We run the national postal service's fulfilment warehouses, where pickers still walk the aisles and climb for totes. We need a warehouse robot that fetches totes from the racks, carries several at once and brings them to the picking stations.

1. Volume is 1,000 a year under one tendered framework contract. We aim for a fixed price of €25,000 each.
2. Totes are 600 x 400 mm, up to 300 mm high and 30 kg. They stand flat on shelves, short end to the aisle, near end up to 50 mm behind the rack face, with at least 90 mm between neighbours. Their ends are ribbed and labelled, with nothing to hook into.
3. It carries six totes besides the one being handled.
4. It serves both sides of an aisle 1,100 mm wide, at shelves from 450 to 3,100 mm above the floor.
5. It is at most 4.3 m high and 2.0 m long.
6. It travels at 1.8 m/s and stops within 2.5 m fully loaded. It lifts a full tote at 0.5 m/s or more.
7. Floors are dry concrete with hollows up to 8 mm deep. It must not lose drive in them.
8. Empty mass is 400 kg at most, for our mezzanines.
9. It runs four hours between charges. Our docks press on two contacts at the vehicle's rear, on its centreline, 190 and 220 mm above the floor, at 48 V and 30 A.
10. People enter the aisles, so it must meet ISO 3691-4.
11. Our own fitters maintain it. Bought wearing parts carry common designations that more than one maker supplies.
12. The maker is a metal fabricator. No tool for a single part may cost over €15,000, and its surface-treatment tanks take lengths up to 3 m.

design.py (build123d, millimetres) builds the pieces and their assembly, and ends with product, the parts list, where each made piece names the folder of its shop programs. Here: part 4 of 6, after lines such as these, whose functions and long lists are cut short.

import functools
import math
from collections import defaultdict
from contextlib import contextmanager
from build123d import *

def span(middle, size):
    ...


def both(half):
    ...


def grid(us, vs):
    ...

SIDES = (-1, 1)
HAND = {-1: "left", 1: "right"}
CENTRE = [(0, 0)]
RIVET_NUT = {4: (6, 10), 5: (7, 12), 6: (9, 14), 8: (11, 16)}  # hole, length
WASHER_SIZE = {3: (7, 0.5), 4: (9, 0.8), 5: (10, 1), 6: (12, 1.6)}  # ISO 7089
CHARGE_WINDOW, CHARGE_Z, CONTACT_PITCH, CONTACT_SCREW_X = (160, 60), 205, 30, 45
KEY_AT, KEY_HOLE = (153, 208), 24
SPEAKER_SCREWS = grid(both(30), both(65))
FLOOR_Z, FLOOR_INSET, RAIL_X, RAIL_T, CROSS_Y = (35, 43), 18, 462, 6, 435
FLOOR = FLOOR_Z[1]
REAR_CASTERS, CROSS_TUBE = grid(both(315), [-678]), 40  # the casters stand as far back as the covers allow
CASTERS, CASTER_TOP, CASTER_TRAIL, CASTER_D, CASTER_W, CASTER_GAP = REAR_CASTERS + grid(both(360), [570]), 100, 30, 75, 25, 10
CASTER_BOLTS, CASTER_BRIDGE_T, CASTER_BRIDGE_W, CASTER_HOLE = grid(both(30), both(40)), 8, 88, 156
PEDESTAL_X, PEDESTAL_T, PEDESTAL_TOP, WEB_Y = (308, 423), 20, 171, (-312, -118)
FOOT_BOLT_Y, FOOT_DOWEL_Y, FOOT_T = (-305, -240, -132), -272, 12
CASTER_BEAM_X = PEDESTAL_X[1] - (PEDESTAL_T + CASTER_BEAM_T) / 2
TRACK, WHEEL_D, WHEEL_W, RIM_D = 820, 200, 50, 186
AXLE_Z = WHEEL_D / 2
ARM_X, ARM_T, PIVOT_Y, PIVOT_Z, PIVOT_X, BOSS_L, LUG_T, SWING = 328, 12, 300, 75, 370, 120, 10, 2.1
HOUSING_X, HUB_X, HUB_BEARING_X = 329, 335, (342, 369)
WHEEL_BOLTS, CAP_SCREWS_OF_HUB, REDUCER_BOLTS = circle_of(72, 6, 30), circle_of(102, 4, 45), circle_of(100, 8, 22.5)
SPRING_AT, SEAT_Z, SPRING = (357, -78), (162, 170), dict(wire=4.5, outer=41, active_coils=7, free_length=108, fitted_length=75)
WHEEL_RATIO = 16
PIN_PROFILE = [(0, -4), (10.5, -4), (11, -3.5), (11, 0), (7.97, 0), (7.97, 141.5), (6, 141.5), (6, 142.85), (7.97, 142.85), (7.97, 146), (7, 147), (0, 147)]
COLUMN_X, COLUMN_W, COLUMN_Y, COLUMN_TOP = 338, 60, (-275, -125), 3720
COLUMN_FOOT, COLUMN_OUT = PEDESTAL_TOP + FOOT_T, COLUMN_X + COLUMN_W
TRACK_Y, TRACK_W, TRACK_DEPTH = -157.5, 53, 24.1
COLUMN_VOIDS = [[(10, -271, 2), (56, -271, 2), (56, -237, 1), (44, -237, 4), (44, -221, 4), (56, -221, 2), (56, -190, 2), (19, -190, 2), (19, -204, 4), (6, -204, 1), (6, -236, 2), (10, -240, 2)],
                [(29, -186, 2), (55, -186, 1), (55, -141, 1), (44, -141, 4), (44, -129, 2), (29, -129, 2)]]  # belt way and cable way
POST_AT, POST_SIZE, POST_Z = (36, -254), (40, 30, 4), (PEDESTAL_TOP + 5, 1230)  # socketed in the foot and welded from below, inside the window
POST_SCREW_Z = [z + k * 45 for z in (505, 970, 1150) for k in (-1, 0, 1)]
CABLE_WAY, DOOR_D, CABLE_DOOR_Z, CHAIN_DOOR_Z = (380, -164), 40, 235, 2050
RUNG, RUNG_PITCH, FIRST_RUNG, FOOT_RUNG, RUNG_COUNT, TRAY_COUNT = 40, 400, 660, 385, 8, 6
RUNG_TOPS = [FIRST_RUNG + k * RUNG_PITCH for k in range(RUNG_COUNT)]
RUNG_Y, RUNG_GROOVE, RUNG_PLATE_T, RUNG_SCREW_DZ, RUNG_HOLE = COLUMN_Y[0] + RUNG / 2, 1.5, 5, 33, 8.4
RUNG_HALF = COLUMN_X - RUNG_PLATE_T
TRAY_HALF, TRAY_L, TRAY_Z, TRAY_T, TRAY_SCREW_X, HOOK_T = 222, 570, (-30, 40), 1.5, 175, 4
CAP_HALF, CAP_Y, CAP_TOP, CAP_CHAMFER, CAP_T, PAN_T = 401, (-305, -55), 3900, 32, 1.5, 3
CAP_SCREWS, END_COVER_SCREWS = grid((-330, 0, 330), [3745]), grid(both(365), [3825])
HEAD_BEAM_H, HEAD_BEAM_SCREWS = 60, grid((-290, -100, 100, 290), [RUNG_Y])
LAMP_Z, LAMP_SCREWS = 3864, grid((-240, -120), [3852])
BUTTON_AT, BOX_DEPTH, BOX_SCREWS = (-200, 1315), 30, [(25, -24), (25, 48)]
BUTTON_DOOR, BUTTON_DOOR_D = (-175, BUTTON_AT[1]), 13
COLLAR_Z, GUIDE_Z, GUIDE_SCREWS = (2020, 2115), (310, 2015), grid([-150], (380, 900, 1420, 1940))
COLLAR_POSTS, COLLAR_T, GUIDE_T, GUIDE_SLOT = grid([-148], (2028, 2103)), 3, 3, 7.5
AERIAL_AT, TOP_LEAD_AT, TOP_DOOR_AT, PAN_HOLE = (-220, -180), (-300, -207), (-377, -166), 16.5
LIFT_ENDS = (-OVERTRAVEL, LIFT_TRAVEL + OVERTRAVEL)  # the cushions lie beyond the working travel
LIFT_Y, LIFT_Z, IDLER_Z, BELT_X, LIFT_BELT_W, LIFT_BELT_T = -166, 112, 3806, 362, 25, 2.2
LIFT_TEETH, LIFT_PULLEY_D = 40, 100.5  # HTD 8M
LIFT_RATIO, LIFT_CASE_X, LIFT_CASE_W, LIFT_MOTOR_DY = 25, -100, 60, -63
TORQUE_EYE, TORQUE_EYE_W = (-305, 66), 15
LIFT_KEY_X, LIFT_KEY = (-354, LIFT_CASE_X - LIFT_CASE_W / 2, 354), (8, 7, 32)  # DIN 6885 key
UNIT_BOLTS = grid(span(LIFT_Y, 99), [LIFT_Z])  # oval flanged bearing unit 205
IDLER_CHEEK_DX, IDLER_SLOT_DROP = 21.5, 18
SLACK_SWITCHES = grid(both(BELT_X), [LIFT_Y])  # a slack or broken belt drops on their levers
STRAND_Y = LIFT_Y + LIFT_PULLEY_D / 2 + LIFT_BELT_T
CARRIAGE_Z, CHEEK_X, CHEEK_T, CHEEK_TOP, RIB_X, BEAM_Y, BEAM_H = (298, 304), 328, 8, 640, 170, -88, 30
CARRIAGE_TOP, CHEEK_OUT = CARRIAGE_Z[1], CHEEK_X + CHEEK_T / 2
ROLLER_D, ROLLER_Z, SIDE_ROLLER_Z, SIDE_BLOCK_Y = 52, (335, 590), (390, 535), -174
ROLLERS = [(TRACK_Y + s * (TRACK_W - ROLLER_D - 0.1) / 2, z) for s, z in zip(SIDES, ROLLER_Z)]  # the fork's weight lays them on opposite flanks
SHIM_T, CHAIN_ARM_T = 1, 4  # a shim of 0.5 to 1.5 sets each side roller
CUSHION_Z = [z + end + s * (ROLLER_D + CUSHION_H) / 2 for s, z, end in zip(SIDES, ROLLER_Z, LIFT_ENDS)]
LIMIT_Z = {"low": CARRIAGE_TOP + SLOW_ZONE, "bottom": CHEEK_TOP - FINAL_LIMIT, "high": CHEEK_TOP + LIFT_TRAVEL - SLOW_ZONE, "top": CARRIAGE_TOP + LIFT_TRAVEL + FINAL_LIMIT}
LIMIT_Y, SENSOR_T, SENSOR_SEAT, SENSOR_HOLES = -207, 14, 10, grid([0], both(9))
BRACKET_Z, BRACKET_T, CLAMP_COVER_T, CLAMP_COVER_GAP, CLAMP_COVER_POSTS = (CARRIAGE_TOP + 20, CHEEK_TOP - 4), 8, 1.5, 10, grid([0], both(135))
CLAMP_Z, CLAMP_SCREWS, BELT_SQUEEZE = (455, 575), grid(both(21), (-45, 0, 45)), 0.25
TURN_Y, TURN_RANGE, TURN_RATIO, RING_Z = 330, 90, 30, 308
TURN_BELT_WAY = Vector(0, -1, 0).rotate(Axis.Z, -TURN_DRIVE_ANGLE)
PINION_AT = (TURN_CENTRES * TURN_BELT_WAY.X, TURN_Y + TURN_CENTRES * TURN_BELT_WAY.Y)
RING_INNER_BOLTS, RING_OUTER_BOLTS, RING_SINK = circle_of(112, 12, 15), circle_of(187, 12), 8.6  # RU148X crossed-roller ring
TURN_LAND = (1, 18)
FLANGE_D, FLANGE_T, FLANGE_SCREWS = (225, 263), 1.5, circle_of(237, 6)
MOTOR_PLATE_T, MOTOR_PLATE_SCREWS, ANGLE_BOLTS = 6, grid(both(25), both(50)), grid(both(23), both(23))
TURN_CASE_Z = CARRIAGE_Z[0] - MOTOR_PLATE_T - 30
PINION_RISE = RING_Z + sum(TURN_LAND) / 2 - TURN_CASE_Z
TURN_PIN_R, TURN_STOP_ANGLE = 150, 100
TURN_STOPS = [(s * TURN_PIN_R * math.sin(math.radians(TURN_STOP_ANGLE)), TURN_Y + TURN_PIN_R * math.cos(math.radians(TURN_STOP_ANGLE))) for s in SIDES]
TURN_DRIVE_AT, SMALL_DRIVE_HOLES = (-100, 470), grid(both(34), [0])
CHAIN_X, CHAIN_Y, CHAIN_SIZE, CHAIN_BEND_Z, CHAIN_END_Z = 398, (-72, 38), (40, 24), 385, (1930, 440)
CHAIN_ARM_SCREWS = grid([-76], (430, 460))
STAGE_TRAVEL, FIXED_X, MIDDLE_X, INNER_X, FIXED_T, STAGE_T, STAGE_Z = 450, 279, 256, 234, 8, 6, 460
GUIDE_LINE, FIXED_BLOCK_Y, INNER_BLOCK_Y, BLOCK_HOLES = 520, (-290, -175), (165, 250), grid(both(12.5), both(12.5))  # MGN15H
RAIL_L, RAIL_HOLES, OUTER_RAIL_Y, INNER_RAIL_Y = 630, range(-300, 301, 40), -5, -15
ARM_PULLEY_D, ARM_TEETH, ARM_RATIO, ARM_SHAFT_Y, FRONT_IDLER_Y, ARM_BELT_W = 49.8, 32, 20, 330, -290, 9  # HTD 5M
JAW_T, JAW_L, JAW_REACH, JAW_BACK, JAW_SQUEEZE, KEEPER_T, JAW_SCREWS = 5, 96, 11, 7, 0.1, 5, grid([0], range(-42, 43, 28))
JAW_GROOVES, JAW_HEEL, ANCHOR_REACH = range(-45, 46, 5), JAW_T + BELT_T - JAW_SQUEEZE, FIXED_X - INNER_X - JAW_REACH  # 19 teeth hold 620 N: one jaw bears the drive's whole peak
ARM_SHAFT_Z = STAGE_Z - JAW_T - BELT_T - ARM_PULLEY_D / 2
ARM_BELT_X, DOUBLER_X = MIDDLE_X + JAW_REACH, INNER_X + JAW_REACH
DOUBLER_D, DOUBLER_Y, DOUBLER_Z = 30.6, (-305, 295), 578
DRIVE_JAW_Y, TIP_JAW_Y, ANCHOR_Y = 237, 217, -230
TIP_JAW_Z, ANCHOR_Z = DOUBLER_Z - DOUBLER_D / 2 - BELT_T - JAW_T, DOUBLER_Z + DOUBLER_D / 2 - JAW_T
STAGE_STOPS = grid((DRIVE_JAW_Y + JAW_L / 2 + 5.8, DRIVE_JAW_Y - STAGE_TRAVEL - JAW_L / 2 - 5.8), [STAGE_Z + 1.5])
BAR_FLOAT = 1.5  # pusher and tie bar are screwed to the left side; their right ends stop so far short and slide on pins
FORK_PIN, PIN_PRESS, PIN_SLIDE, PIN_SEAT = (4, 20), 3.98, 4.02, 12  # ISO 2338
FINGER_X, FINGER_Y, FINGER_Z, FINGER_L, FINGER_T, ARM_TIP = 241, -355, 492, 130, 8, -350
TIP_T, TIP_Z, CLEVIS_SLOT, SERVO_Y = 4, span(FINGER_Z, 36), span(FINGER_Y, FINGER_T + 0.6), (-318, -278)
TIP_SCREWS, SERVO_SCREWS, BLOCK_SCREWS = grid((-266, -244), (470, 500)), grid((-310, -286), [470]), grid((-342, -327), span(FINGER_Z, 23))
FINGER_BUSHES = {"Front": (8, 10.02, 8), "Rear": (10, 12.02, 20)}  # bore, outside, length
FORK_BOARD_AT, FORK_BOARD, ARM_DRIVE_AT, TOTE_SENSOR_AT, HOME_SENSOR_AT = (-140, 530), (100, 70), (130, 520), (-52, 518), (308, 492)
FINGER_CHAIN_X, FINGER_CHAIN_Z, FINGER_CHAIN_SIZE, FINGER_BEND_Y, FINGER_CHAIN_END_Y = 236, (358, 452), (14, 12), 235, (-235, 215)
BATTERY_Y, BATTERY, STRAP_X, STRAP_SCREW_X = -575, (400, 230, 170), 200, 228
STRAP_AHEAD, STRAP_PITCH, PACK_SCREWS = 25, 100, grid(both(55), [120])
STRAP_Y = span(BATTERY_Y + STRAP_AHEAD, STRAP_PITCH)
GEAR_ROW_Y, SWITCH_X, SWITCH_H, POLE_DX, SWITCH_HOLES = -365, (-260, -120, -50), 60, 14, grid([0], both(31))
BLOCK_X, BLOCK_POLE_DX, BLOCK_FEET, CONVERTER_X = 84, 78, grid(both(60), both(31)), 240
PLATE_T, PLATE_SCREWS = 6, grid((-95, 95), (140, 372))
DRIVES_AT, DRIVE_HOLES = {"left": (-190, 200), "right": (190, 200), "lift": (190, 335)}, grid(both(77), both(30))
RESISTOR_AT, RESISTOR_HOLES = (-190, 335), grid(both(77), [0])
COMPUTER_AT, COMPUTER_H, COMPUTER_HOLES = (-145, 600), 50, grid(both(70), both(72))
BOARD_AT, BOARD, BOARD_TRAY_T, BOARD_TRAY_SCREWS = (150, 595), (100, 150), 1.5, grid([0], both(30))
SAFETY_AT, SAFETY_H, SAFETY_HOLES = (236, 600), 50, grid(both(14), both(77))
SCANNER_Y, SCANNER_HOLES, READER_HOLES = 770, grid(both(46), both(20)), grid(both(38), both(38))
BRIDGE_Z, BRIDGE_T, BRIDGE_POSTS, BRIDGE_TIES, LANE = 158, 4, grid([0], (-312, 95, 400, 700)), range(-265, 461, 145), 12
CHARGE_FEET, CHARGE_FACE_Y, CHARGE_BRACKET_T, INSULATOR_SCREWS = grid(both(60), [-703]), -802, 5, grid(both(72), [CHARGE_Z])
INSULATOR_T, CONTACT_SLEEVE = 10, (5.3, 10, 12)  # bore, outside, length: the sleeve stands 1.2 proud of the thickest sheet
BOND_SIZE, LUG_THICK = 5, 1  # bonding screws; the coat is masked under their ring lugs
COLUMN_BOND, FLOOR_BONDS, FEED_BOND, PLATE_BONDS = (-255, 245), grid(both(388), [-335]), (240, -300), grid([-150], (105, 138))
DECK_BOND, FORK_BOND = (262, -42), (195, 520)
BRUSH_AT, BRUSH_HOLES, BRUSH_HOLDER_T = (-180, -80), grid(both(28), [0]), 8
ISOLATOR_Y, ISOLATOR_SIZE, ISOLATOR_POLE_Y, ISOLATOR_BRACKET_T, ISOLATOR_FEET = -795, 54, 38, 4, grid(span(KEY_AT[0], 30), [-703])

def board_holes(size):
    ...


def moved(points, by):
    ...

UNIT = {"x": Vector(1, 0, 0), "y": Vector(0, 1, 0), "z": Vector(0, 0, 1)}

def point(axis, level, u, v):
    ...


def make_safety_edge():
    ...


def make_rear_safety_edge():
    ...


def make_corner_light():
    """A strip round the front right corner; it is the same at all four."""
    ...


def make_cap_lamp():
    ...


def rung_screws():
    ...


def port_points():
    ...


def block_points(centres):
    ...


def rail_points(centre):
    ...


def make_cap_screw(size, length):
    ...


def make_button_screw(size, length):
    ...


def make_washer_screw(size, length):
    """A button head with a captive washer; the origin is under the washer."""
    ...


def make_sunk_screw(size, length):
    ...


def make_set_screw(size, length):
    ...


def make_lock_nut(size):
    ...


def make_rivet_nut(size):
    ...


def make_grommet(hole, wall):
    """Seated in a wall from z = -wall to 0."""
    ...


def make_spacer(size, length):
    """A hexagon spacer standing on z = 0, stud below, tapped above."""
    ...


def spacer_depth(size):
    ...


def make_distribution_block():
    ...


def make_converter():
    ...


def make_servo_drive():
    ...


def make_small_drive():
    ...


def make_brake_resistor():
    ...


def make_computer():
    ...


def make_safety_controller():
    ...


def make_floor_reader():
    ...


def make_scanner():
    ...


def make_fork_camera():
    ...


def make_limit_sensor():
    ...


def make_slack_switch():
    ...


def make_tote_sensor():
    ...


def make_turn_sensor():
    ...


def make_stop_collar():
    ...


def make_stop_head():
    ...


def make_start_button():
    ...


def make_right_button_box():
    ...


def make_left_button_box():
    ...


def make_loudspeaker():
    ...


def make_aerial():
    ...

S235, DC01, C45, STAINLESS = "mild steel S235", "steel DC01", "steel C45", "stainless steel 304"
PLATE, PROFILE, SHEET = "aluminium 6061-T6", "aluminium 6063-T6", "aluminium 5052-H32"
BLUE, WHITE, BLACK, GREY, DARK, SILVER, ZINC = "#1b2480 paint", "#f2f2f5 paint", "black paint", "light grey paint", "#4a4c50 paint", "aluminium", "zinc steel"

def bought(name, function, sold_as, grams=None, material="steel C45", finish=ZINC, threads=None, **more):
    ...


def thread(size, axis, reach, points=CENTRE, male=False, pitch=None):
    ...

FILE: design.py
bought("Distribution block", make_distribution_block, "two-pole distribution block 60 V 100 A, outlets fused 20, 25, 20 and 7.5 A", 520, "PBT-GF30", "grey plastic",
       thread(6, "z", (SWITCH_H, SWITCH_H - 12), grid(both(BLOCK_POLE_DX), [0])))
bought("Converter", make_converter, "isolated DC converter 48 V to 24 V 240 W, fused", 450, PLATE, SILVER)
bought("Servo drive", make_servo_drive, "servo drive 48 V 30 A, 80 A peak, CAN, safe stop, encoder output, brake output with release input, and chopper", 650, PLATE, BLACK)
bought("Small drive", make_small_drive, "servo drive 48 V 8 A, 20 A peak, CAN, two dual-channel safe-stop inputs, brake output and loop-through sockets", 190, PLATE, BLACK)
bought("Brake resistor", make_brake_resistor, "braking resistor 5 ohm 200 W", 420, PLATE, SILVER)
bought("Computer", make_computer, "fanless computer 24 V 35 W with CAN, Wi-Fi and inertial unit", 1500, PLATE, DARK)
bought("Floor reader", make_floor_reader, "floor-code camera with ring lamp, USB 5 V 4 W", 380, PLATE, BLACK)
bought("Safety controller", make_safety_controller, "vehicle safety controller 24 V 5 W, PL e, with test pulses, speed monitor, 20 safe inputs, four 2 A safe outputs, two scanner ports and CAN", 450, "PBT-GF30", "yellow plastic")
bought("Scanner", make_scanner, "safety laser scanner 24 V 4 W, PL d, four switched field sets, Ethernet", 670, PLATE, BLACK)
bought("Slack switch", make_slack_switch, "sealed roller-lever switch, positive-opening NC contact 24 V 1 A", 20, "PBT-GF30", "black plastic")
bought("Fork camera", make_fork_camera, "code-reading camera with lamps 24 V 5 W, CAN", 160, PLATE, BLACK)
bought("Limit sensor", make_limit_sensor, "inductive safety sensor 24 V, PL d, two OSSD outputs, 4 mm, sensing at its side", 15, "PBT-GF30", "black plastic")
bought("Home sensor", make_limit_sensor, "inductive safety sensor 24 V, PL d, two OSSD outputs, 4 mm on all metals, sensing at its top", 15, "PBT-GF30", "black plastic")
bought("Turn sensor", make_turn_sensor, "inductive safety sensor 24 V, PL d, two OSSD outputs, 4 mm, upright", 20, "PBT-GF30", "black plastic")
bought("Tote sensor", make_tote_sensor, "photoelectric sensor 24 V PNP", 15, "PBT-GF30", "black plastic")
BARREL = thread(22, "z", (0, -16), male=True, pitch=1)
bought("Stop collar", make_stop_collar, "emergency stop button 22 mm, two NC contacts 24 V 2 A", 30, "PA6", "yellow plastic", BARREL)
bought("Stop head", make_stop_head, "emergency stop button 22 mm, two NC contacts 24 V 2 A", 15, "PA6", "red plastic")
bought("Start button", make_start_button, "push button 22 mm, two NO contacts 24 V 2 A", 30, STAINLESS, "stainless steel", BARREL)
bought("Release button", make_start_button, "hold-to-run push button 22 mm, one NO contact 24 V 2 A", 30, STAINLESS, "stainless steel", BARREL)
for s, function in ((-1, make_left_button_box), (1, make_right_button_box)):
    bought(f"{HAND[s].capitalize()} button box", function, f"surface box for a 22 mm button, {HAND[s]} entry", 70, "ABS", "white plastic", thread(22, "z", (BOX_DEPTH, 20), pitch=1))
bought("Loudspeaker", make_loudspeaker, "oval voice alarm loudspeaker 24 V 5 W with M4 inserts", 220, "ABS", "#3c4468 plastic", thread(4, "z", (0, 6), SPEAKER_SCREWS))
bought("Corner light", make_corner_light, "self-adhesive LED light strip 24 V 2 W", 8, "PC", "white plastic")
bought("Cap lamp", make_cap_lamp, "LED signal lamp 24 V 3 W", 120, "PC", "#c8f5e0 plastic", thread(4, "x", (CAP_HALF - 2, 389), moved(LAMP_SCREWS, (-sum(CAP_Y) / 2, 0))))
bought("Safety edge", make_safety_edge, "self-adhesive hollow safety edge switch 25 mm 24 V, NC", 480, "rubber", "#2a2e44 plastic")
bought("Rear safety edge", make_rear_safety_edge, "self-adhesive foam safety bumper switch 45 x 60 mm 24 V, NC", 620, "rubber", "#2a2e44 plastic")
EDGES = {-1: "Rear safety edge", 1: "Safety edge"}
bought("Aerial", make_aerial, "Wi-Fi puck aerial", 45, "ABS", "white plastic", thread(16, "z", (0, 12), male=True, pitch=1))


# ============================================================ Places, bodies and order of assembly
PLACES, BODIES, JOINS, JOINTS, COUPLES, STOPS, SPRINGS = defaultdict(list), defaultdict(list), [], [], [], [], []
STEPS = [[]]
X, Y, Z = UNIT.values()
HERE = Location()
FORK, ISOLATOR = Pos(0, TURN_Y, 0), Pos(KEY_AT[0], ISOLATOR_Y, KEY_AT[1])
# Every thread that has no lock nut, terminals apart, is fitted with a medium thread locker.
FASTENERS = {"Cap screw": ("ISO4762", make_cap_screw), "Button screw": ("ISO7380", make_button_screw), "Sunk screw": ("ISO10642", make_sunk_screw), "Set screw": ("ISO4026", make_set_screw),
             "Washer screw": ("button head socket screw with captive washer", make_washer_screw)}
CAP, BUTTON, SUNK, SET, WASHER = FASTENERS


def facing(at, way, x_dir=None):
    """A place whose z points along way; its x is up, or across if way is upright."""
    return Location(Plane(at, x_dir=x_dir or (X if abs(way.Z) > 0.9 else Z), z_dir=way))


def outward(side, x, y, z):
    return facing((side * x, y, z), X * side)


def handed(side):
    """Turns a right-hand place round for the left."""
    return Rot(0, 0, 90 - 90 * side)


def copy(piece, place=HERE, body="base"):
    PLACES[piece].append(place)
    BODIES[body].append(f"{piece}-{len(PLACES[piece])}")
    return BODIES[body][-1]


def put(names, way=Z, travel=300):
    """way is where it comes from, or a list of moves from its place outward."""
    STEPS[-1].append({"put": [names] if isinstance(names, str) else list(names)})
    if len(STEPS[-1]) > 1:
        STEPS[-1][-1].update({"path": [list(move) for move in way]} if isinstance(way, list) else {"from": list(way), "travel": travel})
    return names


def fit(piece, place=HERE, body="base", way=Z, travel=300):
    return put(copy(piece, place, body), way, travel)


def thread_in(piece, place, body):
    STEPS[-1].append({"put": [copy(piece, place, body)], "in_place": "threaded"})
    return BODIES[body][-1]


@contextmanager
def group(name, way=Z, travel=300):
    """What is fitted inside is built aside, and then put in as one."""
    STEPS.append([])
    yield
    steps = STEPS.pop()
    STEPS[-1].append({"group": name, "steps": steps})
    put(f"@{name}", way, travel)


def join(how, first, *others):
    JOINS.extend([first, other, how] for other in others)
    return first

def screws(kind, size, length, axis, level, way, points, body="base", frame=HERE, travel=0, path=None):
    """Screws whose heads bear on the face at level and point along way."""
    name, (standard, function) = f"{kind} M{size}x{length}", FASTENERS[kind]
    own = dict(grams=round(0.006 * size ** 2 * (length + 2 * size), 1), threads=thread(size, "z", (0, WASHER_SIZE[size][1] - length), male=True)) if kind == WASHER else {}
    bought(name, functools.partial(function, size, length), f"{standard} M{size}x{length}", **own)
    places = [frame * facing(point(axis, level, *p), UNIT[axis] * way) for p in points]
    return put([copy(name, place, body) for place in places], path or Plane(places[0]).z_dir, travel or length + 2)


def spacers(size, length, axis, level, way, points, body="base", frame=HERE):
    name = f"Spacer M{size}x{length}"
    bought(name, functools.partial(make_spacer, size, length), f"hexagon spacer male-female M{size}, {length} long", round(0.018 * size ** 2 * length, 1),
           threads=thread(size, "z", (0, -size - 1), male=True) + thread(size, "z", (length, length - spacer_depth(size))))
    places = [frame * facing(point(axis, level, *p), UNIT[axis] * way) for p in points]
    put([copy(name, place, body) for place in places], Plane(places[0]).z_dir, size + 4)


def rivet_nuts(size, wall, axis, level, way, points, body="base", frame=HERE):
    """Rivet nuts set flush in a wall whose outer face, at level, looks along way."""
    name, length = f"Rivet nut M{size}", RIVET_NUT[size][1]
    bought(name, functools.partial(make_rivet_nut, size), f"flush blind rivet nut M{size}", size - 3, threads=thread(size, "z", (0, -length)))
    places = [frame * facing(point(axis, level, *p), UNIT[axis] * way) for p in points]
    join("crimp", wall, *put([copy(name, place, body) for place in places], Plane(places[0]).z_dir, 100))


def lock_nuts(size, axis, level, way, points, body="base", frame=HERE):
    name = f"Lock nut M{size}"
    bought(name, functools.partial(make_lock_nut, size), f"ISO7040 M{size}")
    put([copy(name, frame * facing(point(axis, level, *p), UNIT[axis] * way), body) for p in points], UNIT[axis] * way, 25)


def bond_screws(axis, level, way, points, body="base", frame=HERE):
    """Screws that clamp the ring lugs of bonding wires to the face at level."""
    screws(BUTTON, BOND_SIZE, 8, axis, level + way * LUG_THICK, way, points, body, frame)


def grommet(hole, wall, at, out):
    name = f"Grommet {hole:g}"
    bought(name, functools.partial(make_grommet, hole, wall), f"open rubber grommet for a hole of {hole:g} in a wall of {wall:g}", round(hole / 12, 1), "rubber EPDM", "black rubber")
    fit(name, facing(at, out), way=out, travel=30)


def joint(name, kind, on, at, axis, moves=None, **more):
    JOINTS.append({"name": name, "type": kind, "on": on, "moves": moves or name, "at": list(at), "axis": list(axis), **more})


def couple(follows, drive, between, **how):
    COUPLES.append({"follows": follows, "drive": drive, "between": between, **how})


def gearmotor(kind, place, motor_place, on, output, rotor, ratio, axis, way):
    """Fits a gearmotor, and gives its rotor a hinge that follows the output's."""
    names = [copy(f"{kind} motor", place * motor_place, on), copy(f"{kind} rotor", place * motor_place, rotor), copy(f"{kind} output", place, output), copy(f"{kind} reducer", place, on)]
    put(names, way, 320 if kind in ("Arm", "Lift") else 60)
    shaft = Plane(place * motor_place)
    joint(rotor, "hinge", on, shaft.origin, axis or shaft.z_dir)
    couple(rotor, output, names[1:3], ratio=ratio, unit=True)
    return names


IN_LINE, ANGLED = Pos(0, 0, -105), facing((50, 0, 0), -X, -Y)


def caster_place(at, z=0):
    """The rear bridges lie across, with their outer legs against the caster beams; their y points outward."""
    return Pos(*at, z) * Rot(0, 0, math.copysign(90, -at[0]) * (at in REAR_CASTERS))


def weld_chassis():
    floor = fit("Floor plate")
    for s in SIDES:
        join("weld", fit("Inner pedestal", Pos(s * PEDESTAL_X[0], 0, 0)), floor)
        join("weld", fit("Outer pedestal", Pos(s * PEDESTAL_X[1], 0, 0)), floor)
        for x in span(PIVOT_X, BOSS_L + LUG_T + 1):
            join("weld", fit("Pivot lug", Pos(s * x, PIVOT_Y, 0)), floor)
        join("weld", fit("Cross tube", Pos(0, s * CROSS_Y, FLOOR + CROSS_TUBE / 2)), floor)
        join("weld", fit("Spring rod", Pos(s * SPRING_AT[0], SPRING_AT[1], FLOOR)), floor)
    join("weld", fit("Torque lug", Pos(LIFT_CASE_X - LIFT_CASE_W, TORQUE_EYE[0], 0)), floor)
    for at in CASTERS:
        join("weld", fit("Caster bridge", caster_place(at)), floor)
    for k, s in enumerate(SIDES, 1):
        join("weld", fit("Caster beam", Pos(s * CASTER_BEAM_X, 0, 0)), floor, f"Outer pedestal-{k}", "Cross tube-1", f"Caster bridge-{k}")
        rail = join("weld", fit("Side rail", Pos(s * RAIL_X, 0, 0)), floor, "Cross tube-1", "Cross tube-2")
        for y in WEB_Y:
            join("weld", fit("Pedestal web", Pos(0, y, 0) * handed(s)), rail, f"Outer pedestal-{k}")


def fit_casters():
    for k, (x, y) in enumerate(CASTERS, 1):
        swivel, plate = f"caster {k} swivel", caster_place((x, y), CASTER_TOP)
        hubs = {f"caster {k} {HAND[s]}": (x + s * (CASTER_GAP + CASTER_W) / 2, y - CASTER_TRAIL, CASTER_D / 2) for s in SIDES}
        put([copy("Caster plate", plate), copy("Caster fork", Pos(x, y, CASTER_TOP), swivel)] + [copy("Caster wheel", facing(hub, X), wheel) for wheel, hub in hubs.items()], -Z, 140)
        for s in SIDES:  # they go up beside the wheels; the fork is swung aside for the key
            screws(BUTTON, 8, 12, "z", -5, -1, [p for p in CASTER_BOLTS if s * ((plate * Pos(*p)).position.X - x) > 0], frame=plate, path=[Z * -13, X * s * 16, Z * -100])
        joint(swivel, "hinge", "base", (x, y, CASTER_TOP - 13), Z)
        for wheel, hub in hubs.items():
            joint(wheel, "hinge", swivel, hub, X)


def fit_wheel_unit(s):
    arm, wheel, out = f"{HAND[s]} suspension", f"{HAND[s]} wheel", X * s
    on_axle = lambda x: outward(s, x, 0, AXLE_Z)
    on_rod = lambda z: Pos(s * SPRING_AT[0], SPRING_AT[1], z)
    droop = fit("Droop stop", on_rod(SEAT_Z[0] - 20))
    with group(f"{HAND[s]} wheel unit"):
        plate = fit("Swing arm", Pos(s * ARM_X, 0, 0), arm)
        boss = join("weld", fit("Pivot boss", outward(s, PIVOT_X - BOSS_L / 2, PIVOT_Y, PIVOT_Z), arm, out), plate)
        seat = join("weld", fit("Spring seat", on_rod(0) * handed(s), arm), plate)
        for end in SIDES:
            join("press", fit("Pivot bush", facing((s * PIVOT_X + end * BOSS_L / 2, PIVOT_Y, PIVOT_Z), X * -end), arm, X * end), boss)
        with group(f"{HAND[s]} hub", out):
            housing = fit("Hub housing", on_axle(HOUSING_X), arm)
            rings = []
            for x in HUB_BEARING_X:
                inner, outer = put([copy("Hub bearing inner", on_axle(x), wheel), copy("Hub bearing outer", on_axle(x), arm)], out)
                rings.append(inner)
                join("press", outer, housing)
                if len(rings) == 1:
                    fit("Hub spacer", on_axle(x + 15), arm, out)
                    fit("Hub sleeve", on_axle(x + 15), wheel, out)
            fit("Bearing cap", on_axle(HOUSING_X + 55), arm, out)
            screws(BUTTON, 4, 10, "z", 58, 1, CAP_SCREWS_OF_HUB, arm, on_axle(HOUSING_X))
            join("press", fit("Wheel hub", on_axle(HUB_X), wheel, out), *rings)
            fit("Hub circlip", on_axle(HUB_BEARING_X[0] - 1.75), wheel, -out)
        face = on_axle(ARM_X - ARM_T / 2)
        gearmotor("Wheel", face, IN_LINE, arm, wheel, f"{wheel} rotor", WHEEL_RATIO, X, -out)
        screws(CAP, 6, 35, "z", -10, -1, REDUCER_BOLTS, arm, face, 300)
        hub = on_axle((TRACK - WHEEL_W) / 2)
        with group(f"{HAND[s]} tyre", out):
            rim = fit("Wheel rim", hub, wheel)
            join("overmould", fit("Tread", hub, wheel, out), rim)
        screws(CAP, 8, 20, "z", 27, 1, WHEEL_BOLTS, wheel, hub)
    head = facing((s * (PIVOT_X + BOSS_L / 2 + LUG_T + 0.5), PIVOT_Y, PIVOT_Z), -out)
    fit("Pivot pin", head, way=out, travel=160)
    fit("Pin clip", head * Pos(0, 0, PIN_PROFILE[6][1] + 0.02))
    top = SEAT_Z[1] + SPRING["fitted_length"]
    spring = fit("Wheel spring", on_rod(SEAT_Z[1]))
    with group(f"{HAND[s]} spring cap"):
        cap = fit("Spring cap", on_rod(top))
        bump = join("glue", fit("Bump stop", on_rod(top - 61), way=-Z), cap)
    lock_nuts(12, "z", 5, 1, CENTRE, frame=on_rod(top))
    joint(arm, "hinge", "base", (s * PIVOT_X, PIVOT_Y, PIVOT_Z), X, range=list(both(SWING)))
    joint(wheel, "hinge", arm, on_axle(sum(HUB_BEARING_X) / 2 + 7.5).position, X)
    SPRINGS.append({"copy": spring, "from": ["base", list(on_rod(top).position)], "to": [arm, list(on_rod(SEAT_Z[1]).position)]})
    STOPS.extend([{"joint": arm, "at": SWING, "between": [seat, droop]}, {"joint": arm, "at": -SWING, "between": [seat, bump]}])


def fit_lift_drive():
    """It goes in as one before the mast. In service the shaft is pushed aside to free each pulley and key in turn, and then drawn out of gearbox and bearings behind a skirt."""
    body = "lift shaft"
    for at in SLACK_SWITCHES:
        fit_unit("Slack switch", Pos(*at, FLOOR), SENSOR_HOLES, 3, 12, 8)
    with group("cross shaft"):
        fit("Lift shaft", outward(1, 0, LIFT_Y, LIFT_Z), body)
        fit("Lift key", outward(1, LIFT_KEY_X[1], LIFT_Y, LIFT_Z), body)
        gearmotor("Lift", facing((LIFT_CASE_X, LIFT_Y, LIFT_Z), -X), Pos(0, LIFT_MOTOR_DY) * IN_LINE, "base", body, "lift rotor", LIFT_RATIO, X, -X)
        for s in SIDES:
            seat = facing((s * (PEDESTAL_X[0] - PEDESTAL_T / 2), LIFT_Y, LIFT_Z), X * -s)
            put([copy("Flange unit insert", seat, body), copy("Flange unit", seat)], X * s)
            screws(SET, 6, 6, "y", 18.5, 1, [(0, 31.5)], body, seat)
            fit("Lift key", outward(s, LIFT_KEY_X[2], LIFT_Y, LIFT_Z), body)
            seat = outward(s, BELT_X, LIFT_Y, LIFT_Z)
            fit("Lift pulley", seat, body, X * s)
            screws(SET, 6, 10, "y", 22.5, 1, [(0, -25)], body, seat)
    for s in SIDES:
        screws(CAP, 10, 30, "x", s * (PEDESTAL_X[0] - PEDESTAL_T / 2 - 14), -s, UNIT_BOLTS)
    lug = LIFT_CASE_X - LIFT_CASE_W
    screws(CAP, 12, 45, "x", lug - LUG_T, -1, [TORQUE_EYE])
    lock_nuts(12, "x", lug + TORQUE_EYE_W, 1, [TORQUE_EYE])
    joint(body, "hinge", "base", (0, LIFT_Y, LIFT_Z), X)


def fit_board(piece, size, place, body):
    spacers(3, 10, "z", -10, 1, board_holes(size), body, place)
    fit(piece, place, body, Plane(place).z_dir, 40)
    screws(BUTTON, 3, 6, "z", 1.6, 1, board_holes(size), body, place)


def fit_unit(piece, place, fixings, size=4, length=8, foot=3, body="base"):
    """A bought unit that is screwed down by its foot."""
    name = fit(piece, place, body, Plane(place).z_dir, 120)
    screws(CAP, size, length, "z", foot, 1, fixings, body, place)
    return name


def fit_electrics():
    fit("Drive plate", Pos(0, 0, FLOOR))
    screws(CAP, 5, 12, "z", FLOOR + PLATE_T, 1, PLATE_SCREWS)
    screws(BUTTON, BOND_SIZE, 6, "z", FLOOR + PLATE_T + LUG_THICK, 1, PLATE_BONDS[1:])
    bond_screws("z", FLOOR, 1, FLOOR_BONDS + [FEED_BOND, PLATE_BONDS[0]])
    fit("Earth brush", Pos(*BRUSH_AT, FLOOR_Z[0]), way=-Z, travel=60)
    screws(BUTTON, 4, 16, "z", FLOOR_Z[0] - BRUSH_HOLDER_T, -1, moved(BRUSH_HOLES, BRUSH_AT))
    for at in DRIVES_AT.values():
        fit_unit("Servo drive", Pos(*at, FLOOR + PLATE_T), DRIVE_HOLES)
    fit_unit("Brake resistor", Pos(*RESISTOR_AT, FLOOR + PLATE_T), RESISTOR_HOLES)
    fit_unit("Computer", Pos(*COMPUTER_AT, FLOOR), COMPUTER_HOLES)
    fit_unit("Floor reader", Pos(0, 0, FLOOR), READER_HOLES)
    fit("Board tray", Pos(*BOARD_AT, FLOOR))
    screws(BUTTON, 4, 8, "z", FLOOR + BOARD_TRAY_T, 1, moved(BOARD_TRAY_SCREWS, BOARD_AT))
    fit_unit("Safety controller", Pos(*SAFETY_AT, FLOOR), SAFETY_HOLES)
    fit_board("Control board", BOARD, Pos(*BOARD_AT, FLOOR + 10), "base")
    for piece, x in zip(("Main fuse", "Contactor", "Contactor", "Converter"), (*SWITCH_X, CONVERTER_X)):
        fit_unit(piece, Pos(x, GEAR_ROW_Y, FLOOR), SWITCH_HOLES, 5, 12, 5)
    fit_unit("Distribution block", Pos(BLOCK_X, GEAR_ROW_Y, FLOOR), BLOCK_FEET, 5, 12, 5)
    step, top = SWITCH_X[2] - SWITCH_X[1], FLOOR + SWITCH_H
    put([copy("Busbar", Pos(x + step / 2, GEAR_ROW_Y, top)) for x in SWITCH_X[1:]])
    screws(BUTTON, 6, 10, "z", top + 3, 1, [(x + dx, GEAR_ROW_Y) for x in SWITCH_X[1:] for dx in (POLE_DX, step - POLE_DX)])
    screws(BUTTON, 6, 10, "z", top + 1, 1, grid((*span(SWITCH_X[0], 2 * POLE_DX), SWITCH_X[1] - POLE_DX, BLOCK_X + BLOCK_POLE_DX), [GEAR_ROW_Y]))  # on ring lugs
    for end in SIDES:
        fit_unit("Scanner", Pos(0, end * SCANNER_Y, FLOOR), SCANNER_HOLES, 5, 12, 5)
    with group("charging port"):
        fit("Charge bracket")
        fit("Charge insulator", Pos(0, CHARGE_FACE_Y, 0), way=-Y)
        face, rows = CHARGE_FACE_Y - INSULATOR_T, span(CHARGE_Z, CONTACT_PITCH)
        fixings, terminals = grid(both(CONTACT_SCREW_X), rows), grid([0], rows)
        screws(BUTTON, 5, 16, "y", face, -1, INSULATOR_SCREWS)
        put([copy("Charge contact", Pos(0, face, z)) for z in rows], -Y)
        screws(SUNK, 5, 25, "y", face - 5, -1, fixings)
        lock_nuts(5, "y", CHARGE_FACE_Y, 1, fixings)
        screws(SUNK, 5, 30, "y", face - 5, -1, terminals)  # each clamps contact, sleeve and ring lug, with no plastic between
        put([copy("Contact sleeve", facing((x, face, z), Y)) for x, z in terminals], Y, 40)
        lock_nuts(5, "y", face + CONTACT_SLEEVE[2] + LUG_THICK, 1, terminals)
    screws(BUTTON, 6, 12, "z", FLOOR + CHARGE_BRACKET_T, 1, CHARGE_FEET)
    with group("main switch"):
        fit("Isolator bracket")
        fit("Isolator", ISOLATOR, way=Y, travel=30)
        fit("Panel nut", ISOLATOR * facing((0, -ISOLATOR_BRACKET_T, 0), -Y), way=-Y, travel=20)
        screws(BUTTON, 6, 10, "z", ISOLATOR_SIZE / 2 + 1, 1, grid(both(POLE_DX), [ISOLATOR_POLE_Y]), frame=ISOLATOR)  # on ring lugs
    screws(BUTTON, 6, 12, "z", FLOOR + ISOLATOR_BRACKET_T, 1, ISOLATOR_FEET)
    with group("battery pack"):
        fit("Battery", Pos(0, BATTERY_Y, FLOOR))
        for s in SIDES:
            place = Pos(s * STRAP_X, BATTERY_Y + STRAP_AHEAD, FLOOR) * handed(s)
            fit("Battery clamp", place, way=X * s)
            screws(BUTTON, 6, 10, "x", 3, 1, PACK_SCREWS, frame=place)
    screws(BUTTON, 6, 10, "z", FLOOR + 3, 1, grid(both(STRAP_SCREW_X), STRAP_Y))
    spacers(5, BRIDGE_Z - FLOOR, "z", FLOOR, 1, BRIDGE_POSTS)
    fit("Cable bridge", Pos(0, 0, BRIDGE_Z))
    screws(BUTTON, 5, 10, "z", BRIDGE_Z + BRIDGE_T, 1, BRIDGE_POSTS)


def fit_stop_button(place):
    put([copy("Stop collar", place), copy("Stop head", place)], Plane(place).z_dir, 30)


def fit_cushions(z):
    for s in SIDES:
        fit_unit("Lift cushion", facing((s * (COLUMN_X + TRACK_DEPTH), TRACK_Y, z), X * -s), grid([0], both(11)), 5, 12, 7)


def fit_column(s):
    with group(f"{HAND[s]} column", X * s, 100):
        foot = fit("Mast foot", Pos(0, 0, PEDESTAL_TOP + FOOT_T / 2) * Rot(0, 90 - 90 * s, 0))
        post = join("weld", fit("Mast post", Pos(s * (COLUMN_X + POST_AT[0]), POST_AT[1], 0) * handed(s)), foot)
        rivet_nuts(8, post, "x", s * (COLUMN_X + POST_AT[0] + POST_SIZE[0] / 2), s, grid([POST_AT[1]], POST_SCREW_Z))
        column_copy = fit(f"{HAND[s].capitalize()} column", Pos(s * COLUMN_X, 0, 0), way=[X * 3 * s, Z * POST_Z[1]])  # it slides on with room all round, and the screws draw it to the post
        screws(CAP, 8, 35, "z", PEDESTAL_TOP, -1, [p for p in port_points() if p[0] * s > 0])
        screws(BUTTON, 8, 20, "x", s * COLUMN_OUT, s, grid([POST_AT[1]], POST_SCREW_Z))
        bond_screws("x", s * COLUMN_X, -s, [COLUMN_BOND])
        DOOR_TIES[s] = mount(column_copy, (s * (COLUMN_X + COLUMN_VOIDS[1][0][0]), CABLE_WAY[1], CABLE_DOOR_Z + 32), Z, 5 + s, X * s, way=[X * s * 5, Z * -32, X * s * 100])
        grommet(BUTTON_DOOR_D, 5, (s * COLUMN_OUT, *BUTTON_DOOR), X * s)
        for z in [CABLE_DOOR_Z] + [CHAIN_DOOR_Z] * (s > 0):
            grommet(DOOR_D, 5, (s * COLUMN_OUT, CABLE_WAY[1], z), X * s)


def fit_mast():
    """The ladder is built on its left column, rung by rung, and then stood on the faced pedestals."""
    join("press", fit("Dowel", Pos(-PEDESTAL_X[0], FOOT_DOWEL_Y, PEDESTAL_TOP - 13)), "Inner pedestal-1")
    join("press", fit("Dowel", Pos(PEDESTAL_X[1], FOOT_DOWEL_Y, PEDESTAL_TOP - 13)), "Outer pedestal-2")
    with group("ladder"):
        fit_column(-1)
        for k, top in enumerate([FOOT_RUNG] + RUNG_TOPS):
            middle = top - RUNG / 2
            with group(f"rung {k}", X, 100):  # TIG welded
                rung = fit("Rung", Pos(0, RUNG_Y, middle))
                for s in SIDES:
                    join("weld", fit("Rung plate", Pos(s * (RUNG_HALF + RUNG_PLATE_T / 2), RUNG_Y, middle) * handed(s), way=X * s), rung)
                if 1 <= k <= TRAY_COUNT:
                    seats = [facing((x, COLUMN_Y[0] + RUNG_GROOVE, middle), -Y) for x in both(TRAY_SCREW_X)]
                    join("crimp", rung, *put([copy("Tray nut", seat) for seat in seats], -Y, 100))  # their heads fill the groove
            screws(BUTTON, 8, 16, "x", -RUNG_HALF, 1, grid([RUNG_Y], span(middle, 2 * RUNG_SCREW_DZ)))
        fit_column(1)
        screws(BUTTON, 8, 16, "x", RUNG_HALF, -1, rung_screws())
    screws(CAP, 10, 30, "z", COLUMN_FOOT, 1, grid([s * x for s in SIDES for x in PEDESTAL_X], FOOT_BOLT_Y))
    for z in LIMIT_Z.values():
        fit_unit("Limit sensor", facing((-COLUMN_X, LIMIT_Y, z), X, Y), SENSOR_HOLES, 3, 16, SENSOR_SEAT)
    fit_cushions(CUSHION_Z[0])


def fit_carriage():
    body, rollers = "carriage", []
    with group("lift carriage", Z, COLUMN_TOP):  # MAG welded
        deck = fit("Carriage deck", body=body)
        join("weld", fit("Ring seat", FORK, body), deck)
        beam = join("weld", fit("Carriage beam", Pos(0, BEAM_Y, CARRIAGE_TOP + BEAM_H / 2), body), deck)
        for s in SIDES:
            join("weld", fit("Carriage rib", Pos(s * RIB_X, 0, 0), body, -Z), deck)
            cheek = join("weld", fit("Carriage cheek", Pos(s * CHEEK_X, 0, 0), body), deck, beam)
            join("weld", fit("Belt bracket", Pos(s * BELT_X, STRAND_Y, 0), body, X * s), cheek)
        for s in SIDES:
            rollers += put([copy("Main roller", outward(s, CHEEK_OUT, *at), body) for at in ROLLERS], X * s, 30)
            lock_nuts(12, "x", s * (CHEEK_OUT - CHEEK_T), -s, ROLLERS, body)
            for z in SIDE_ROLLER_Z:
                fit("Roller shim", Pos(s * CHEEK_OUT, SIDE_BLOCK_Y, z) * handed(s), body, X * s, 60)
                with group(f"{HAND[s]} side roller at {z}", X * s, 60):
                    fit("Roller block", Pos(s * (CHEEK_OUT + SHIM_T), SIDE_BLOCK_Y, z) * handed(s), body)
                    fit("Side roller", facing((s * (CHEEK_OUT + SHIM_T + 10), SIDE_BLOCK_Y + 8, z), Y), body, Y, 20)
                screws(CAP, 6, 20, "x", s * (CHEEK_OUT - CHEEK_T), -s, grid([SIDE_BLOCK_Y], span(z, 34)), body)
        fit_turn_drive()
    fit_cushions(CUSHION_Z[1])
    joint("lift", "slide", "base", (0, TRACK_Y, sum(ROLLER_Z) / 2), Z, body, range=list(LIFT_ENDS))
    STOPS.extend([{"joint": "lift", "at": LIFT_ENDS[0], "between": [rollers[0], "Lift cushion-1"]}, {"joint": "lift", "at": LIFT_ENDS[1], "between": [rollers[1], "Lift cushion-3"]}])


def fit_head_and_belts():
    with group("mast head"):
        pan = fit("Head pan")
        for s in SIDES:
            for dx in both(IDLER_CHEEK_DX):
                join("weld", fit("Idler cheek", Pos(s * BELT_X + dx, LIFT_Y, 0)), pan)
        for end, y in zip(SIDES, CAP_Y):
            rivet_nuts(4, pan, "y", y - end * CAP_T, end, CAP_SCREWS)
        for at in (TOP_LEAD_AT, TOP_DOOR_AT):
            grommet(PAN_HOLE, PAN_T, (*at, COLUMN_TOP), -Z)
        with group("head beam", -Z):
            rivet_nuts(6, fit("Head beam", Pos(0, RUNG_Y, COLUMN_TOP - HEAD_BEAM_H / 2)), "z", COLUMN_TOP, 1, HEAD_BEAM_SCREWS)
        screws(BUTTON, 6, 16, "z", COLUMN_TOP + PAN_T, 1, HEAD_BEAM_SCREWS)
        fit("Aerial", Pos(*AERIAL_AT, COLUMN_TOP), way=-Z)
        fit("Aerial nut", Pos(*AERIAL_AT, COLUMN_TOP + PAN_T))
    screws(CAP, 8, 25, "z", COLUMN_TOP + PAN_T, 1, port_points())
    for k, s in enumerate(SIDES, 1):
        body, place = f"{HAND[s]} lift idler", outward(s, BELT_X, LIFT_Y, IDLER_Z)
        with group(f"{HAND[s]} tensioner"):
            fit("Idler axle", place)
            wheel, _ = put([copy("Lift idler", place, body), copy("Lift idler sleeve", place)], X)
        clamps = [fit("Belt clamp", Pos(s * BELT_X, STRAND_Y, z), "carriage", Z, 250) for z in CLAMP_Z]
        loop = thread_in("Lift belt", outward(s, BELT_X, LIFT_Y, LIFT_Z), "base")  # an open length whose ends meet between the clamps, drawn closed
        screws(CAP, 6, 16, "y", STRAND_Y + BRACKET_T, 1, [p for z in CLAMP_Z for p in moved(CLAMP_SCREWS, (s * BELT_X, z))], "carriage")
        cover = Pos(s * BELT_X, STRAND_Y + BRACKET_T + CLAMP_COVER_GAP, sum(BRACKET_Z) / 2) * Rot(0, 90 - 90 * s, 0)
        spacers(3, CLAMP_COVER_GAP, "y", -CLAMP_COVER_GAP, 1, CLAMP_COVER_POSTS, "carriage", cover)
        fit("Clamp cover", cover, "carriage", Y, 60)
        screws(BUTTON, 3, 6, "y", CLAMP_COVER_T, 1, CLAMP_COVER_POSTS, "carriage", cover)
        screws(SET, 6, 30, "z", IDLER_Z - IDLER_SLOT_DROP + 30, 1, grid(span(s * BELT_X, 2 * IDLER_CHEEK_DX), [LIFT_Y]))  # jack screws tension the belt
        joint(body, "hinge", "base", place.position, X)
        couple(body, "lift shaft", [wheel, f"Lift pulley-{k}"], belt=loop)
    couple("lift shaft", "lift", ["Lift pulley-2", clamps[1]], belt=loop, ratio=360 / (8 * LIFT_TEETH))  # the clamp is no wheel, and both belts lift


def fit_lift_chain():
    fit("Chain arm", body="carriage", way=Y)
    screws(BUTTON, 5, 10, "x", CHEEK_OUT + CHAIN_ARM_T, 1, CHAIN_ARM_SCREWS, "carriage")
    fit("Lift chain end", Pos(CHAIN_X, CHAIN_Y[1], CHAIN_END_Z[1]), "carriage", Y)
    screws(BUTTON, 4, 8, "y", CHAIN_Y[1] - CHAIN_SIZE[1] / 2 - CHAIN_ARM_T, -1, grid(span(CHAIN_X, 24), [CHAIN_END_Z[1] + 20]), "carriage")
    fit("Chain guide", way=X)
    screws(BUTTON, 5, 8, "x", COLUMN_OUT + GUIDE_T, 1, GUIDE_SCREWS)
    thread_in("Lift chain", Pos(CHAIN_X, sum(CHAIN_Y) / 2, CHAIN_BEND_Z), "base")  # its bend rises at half the lift's speed; drawn parked
    screws(BUTTON, 4, 8, "x", CHAIN_X + CHAIN_SIZE[0] / 2 + GUIDE_T, 1, grid([CHAIN_Y[0]], span(CHAIN_END_Z[0] + 20, 20)))


def fit_turn_drive():
    body = "carriage"
    ring = FORK * Pos(0, 0, RING_Z)
    with group("turntable"):
        put([copy("Slewing inner", ring, body), copy("Slewing outer", ring, "fork")])
        pulley = fit("Turn pulley", ring, "fork")
        screws(CAP, 8, 25, "z", RING_SINK, -1, RING_OUTER_BOLTS, "fork", ring)
        for s, z in zip(SIDES, TURN_LAND):
            seat = ring * facing((0, 0, z), Z * s)
            fit("Pulley flange", seat, "fork", Z * s, 60)
            screws(BUTTON, 3, 6, "z", FLANGE_T, 1, FLANGE_SCREWS, "fork", seat)  # both flanges share the six holes, 1.5 diameters deep from each end
    screws(CAP, 8, 25, "z", 25 - RING_SINK, 1, RING_INNER_BOLTS, body, ring)
    plate, case = Pos(*PINION_AT, CARRIAGE_Z[0]), Pos(*PINION_AT, TURN_CASE_Z)
    with group("turn drive", -Z, 100):
        fit("Turn motor plate", plate, body)
        gearmotor("Turn", case, ANGLED, body, "turn pinion", "turn rotor", TURN_RATIO, None, -Z)
        screws(BUTTON, 5, 12, "z", 0, 1, ANGLE_BOLTS, body, plate)
        seat = case * Pos(0, 0, PINION_RISE)
        pinion = fit("Turn pinion", seat, "turn pinion")
        screws(SET, 4, 8, "y", 15, 1, CENTRE, "turn pinion", seat)
    loop = thread_in("Turn belt", facing((0, TURN_Y, seat.position.Z), Z, TURN_BELT_WAY), body)
    screws(WASHER, 6, 16, "z", -MOTOR_PLATE_T, -1, MOTOR_PLATE_SCREWS, body, plate)
    put([copy("Turn buffer", Pos(*at, CARRIAGE_TOP), body) for at in TURN_STOPS])
    joint("turn", "hinge", body, (0, TURN_Y, RING_Z + 12.5), Z, "fork", range=list(both(TURN_RANGE)))
    joint("turn pinion", "hinge", body, case.position, Z)
    couple("turn pinion", "turn", [pinion, pulley], belt=loop)


def fit_carriage_electrics():
    body = "carriage"
    bond_screws("z", CARRIAGE_TOP, 1, [DECK_BOND], body)
    fit_unit("Turn sensor", Pos(0, TURN_Y + TURN_PIN_R, CARRIAGE_TOP), SENSOR_HOLES, 3, 16, 10, body)
    fit_unit("Small drive", facing((CHEEK_OUT - CHEEK_T, *TURN_DRIVE_AT), -X, -Y), SMALL_DRIVE_HOLES, body=body)


def fit_jaw(kind, place, body, between):
    """A jaw, what lies in it, and the keeper that is screwed down on both."""
    way, length = Plane(place).z_dir, 20
    name = fit(f"{kind} jaw", place, body, way, 20)
    if kind == "Anchor":
        screws(CAP, 4, 16, "z", JAW_HEEL, 1, JAW_SCREWS, body, place)
        place, length = place * Pos(ANCHOR_REACH - JAW_REACH, 0, 0), 12
    between()
    fit(f"{kind} keeper", place * Pos(0, 0, JAW_HEEL), body, way, 12)
    screws(CAP, 3, length, "z", JAW_HEEL + KEEPER_T, 1, JAW_SCREWS, body, place)
    return name


def build_arm(s):
    """One side of the telescope, from the middle stage outward."""
    hand, out = HAND[s], X * s
    inward = lambda x, y, z, x_dir=None: FORK * facing((s * x, y, z), -out, x_dir)
    near, far = span(MIDDLE_X, STAGE_T)
    fit("Middle stage", FORK * Pos(s * MIDDLE_X, 0, 0), "middle stage")
    for x, way, centre, blocks, body in ((near, -s, INNER_RAIL_Y, INNER_BLOCK_Y, "arms"), (far, s, OUTER_RAIL_Y, FIXED_BLOCK_Y, "fork")):
        seat = lambda y: FORK * facing((s * x, y, GUIDE_LINE), X * way)
        put([copy("Guide rail", seat(centre), "middle stage")] + [copy("Guide block", seat(y), body) for y in blocks], X * way, 30)
        screws(CAP, 3, 10, "x", s * x + 5.5 * way, way, rail_points(centre), "middle stage", FORK)
    idlers = []
    for end, y in zip(("front", "rear"), DOUBLER_Y):
        place = inward(near, y, DOUBLER_Z)
        idlers.append(put([copy("Doubler idler", place, f"{hand} {end} doubler"), copy("Doubler stud", place, "middle stage")], -out, 20)[0])
        joint(f"{hand} {end} doubler", "hinge", "middle stage", (s * DOUBLER_X, TURN_Y + y, DOUBLER_Z), X)
    lock_nuts(5, "x", s * far, s, grid(DOUBLER_Y, [DOUBLER_Z]), "middle stage", FORK)
    with group(f"{hand} inner arm", -out, 60):
        build_inner_arm(s)
    screws(WASHER, 3, 10, "x", s * (INNER_X - STAGE_T / 2), -s, block_points(INNER_BLOCK_Y), "arms", FORK)
    face = FIXED_X - FIXED_T / 2
    with group(f"{hand} fixed stage", out, 60):
        plate = fit("Fixed stage", FORK * Pos(s * FIXED_X, 0, 0), "fork")
        place = inward(face + 6, ARM_SHAFT_Y, ARM_SHAFT_Z)
        inner, outer = put([copy("Shaft bearing inner", place, "arm shaft"), copy("Shaft bearing outer", place, "fork")], -out, 25)
        join("press", outer, plate)
        place = inward(face, FRONT_IDLER_Y, ARM_SHAFT_Z)
        put([copy("Arm idler", place, f"{hand} arm idler"), copy("Arm idler stud", place, "fork")], -out, 25)
        lock_nuts(8, "x", s * (face + FIXED_T), s, [(FRONT_IDLER_Y, ARM_SHAFT_Z)], "fork", FORK)
        put([copy("Stage buffer", inward(face, *at), "fork") for at in STAGE_STOPS], -out, 20)
        if s < 0:
            fit_unit("Home sensor", inward(face, *HOME_SENSOR_AT, Y), SENSOR_HOLES, 3, 16, SENSOR_SEAT, "fork")  # 2 mm from the middle stage
    screws(WASHER, 3, 12, "x", s * (face + FIXED_T), s, block_points(FIXED_BLOCK_Y), "fork", FORK)
    tip, anchor = FORK * Pos(s * INNER_X, TIP_JAW_Y, TIP_JAW_Z) * handed(s), FORK * Pos(s * FIXED_X, ANCHOR_Y, ANCHOR_Z) * handed(-s)
    fit_jaw("Anchor", anchor, "fork", lambda: fit_jaw("Belt", tip, "arms", lambda: thread_in("Doubler belt", inward(DOUBLER_X, DOUBLER_Y[0], DOUBLER_Z, Y), "middle stage")))
    fit_jaw("Belt", FORK * Pos(s * MIDDLE_X, DRIVE_JAW_Y, STAGE_Z) * handed(s) * Rot(180, 0, 0), "middle stage",
            lambda: thread_in("Arm belt", inward(ARM_BELT_X, FRONT_IDLER_Y, ARM_SHAFT_Z, Y), "fork"))
    k = SIDES.index(s) + 1
    join("glue", inner, "Arm shaft-1")  # retaining compound, which sets when the arm has been screwed down
    joint(f"{hand} arm idler", "hinge", "fork", (s * ARM_BELT_X, TURN_Y + FRONT_IDLER_Y, ARM_SHAFT_Z), X)
    couple(f"{hand} arm idler", "arm shaft", [f"Arm idler-{k}", f"Arm pulley-{k}"], belt=f"Arm belt-{k}")
    couple(f"{hand} front doubler", f"{hand} rear doubler", idlers, belt=f"Doubler belt-{k}")  # both also roll on the anchored strand as the stage moves

def build_inner_arm(s):
    hand, out, face = HAND[s], X * s, INNER_X - STAGE_T / 2
    pivot, finger = FORK * Pos(s * FINGER_X, FINGER_Y, FINGER_Z), f"{hand} finger"
    fit("Inner arm", FORK * Pos(s * INNER_X, 0, 0), "arms")
    fit(f"{hand.capitalize()} tip plate", FORK * Pos(s * (face - TIP_T / 2), 0, 0), "arms", -out)
    screws(SUNK, 4, 10, "x", s * (face - TIP_T), -s, TIP_SCREWS, "arms", FORK)
    put([copy("Finger servo", FORK * Pos(s * FINGER_X, 0, 0), "arms"), copy("Finger shaft", pivot, finger)], out)
    screws(SUNK, 3, 12, "x", s * (face - TIP_T), -s, SERVO_SCREWS, "arms", FORK)
    with group(f"{hand} tip", -Y, 60):
        clevis = fit("Finger bearing", FORK * Pos(s * FINGER_X, 0, FINGER_Z) * Rot(0, 90 - 90 * s, 0), "arms")
        for which, end, y in zip(FINGER_BUSHES, SIDES, CLEVIS_SLOT):
            join("press", fit(f"{which} finger bush", FORK * facing((s * FINGER_X, y, FINGER_Z), Y * end), "arms", Y, 60), clevis)
        blade = fit("Finger", pivot, finger, Z, 60)
        pin = fit("Finger pivot", facing(pivot.position, -Y, X), finger, Y, 60)
        join("press", fit("Cross pin", facing(pivot.position, X), finger, -out, 40), blade, pin)
    screws(SUNK, 4, 16, "x", s * (face - TIP_T), -s, BLOCK_SCREWS, "arms", FORK)
    fit(f"{hand.capitalize()} chain end", FORK * Pos(s * FINGER_CHAIN_X, FINGER_CHAIN_END_Y[1], FINGER_CHAIN_Z[1]), "arms", out)
    screws(BUTTON, 3, 10, "x", s * face, -s, grid(span(FINGER_CHAIN_END_Y[1] - 12, 12), [STAGE_Z + 8]), "arms", FORK)
    joint(f"{hand} finger", "hinge", "arms", pivot.position, Y * -s, range=[0, 90])


def fit_cross_bar(piece, half, points, body):
    """A bar with the two pins of its floating end."""
    bar = fit(piece, FORK, body)
    return join("press", bar, *put([copy("Fork pin", FORK * outward(1, half - BAR_FLOAT - PIN_SEAT, *at), body) for at in points], X, 30))
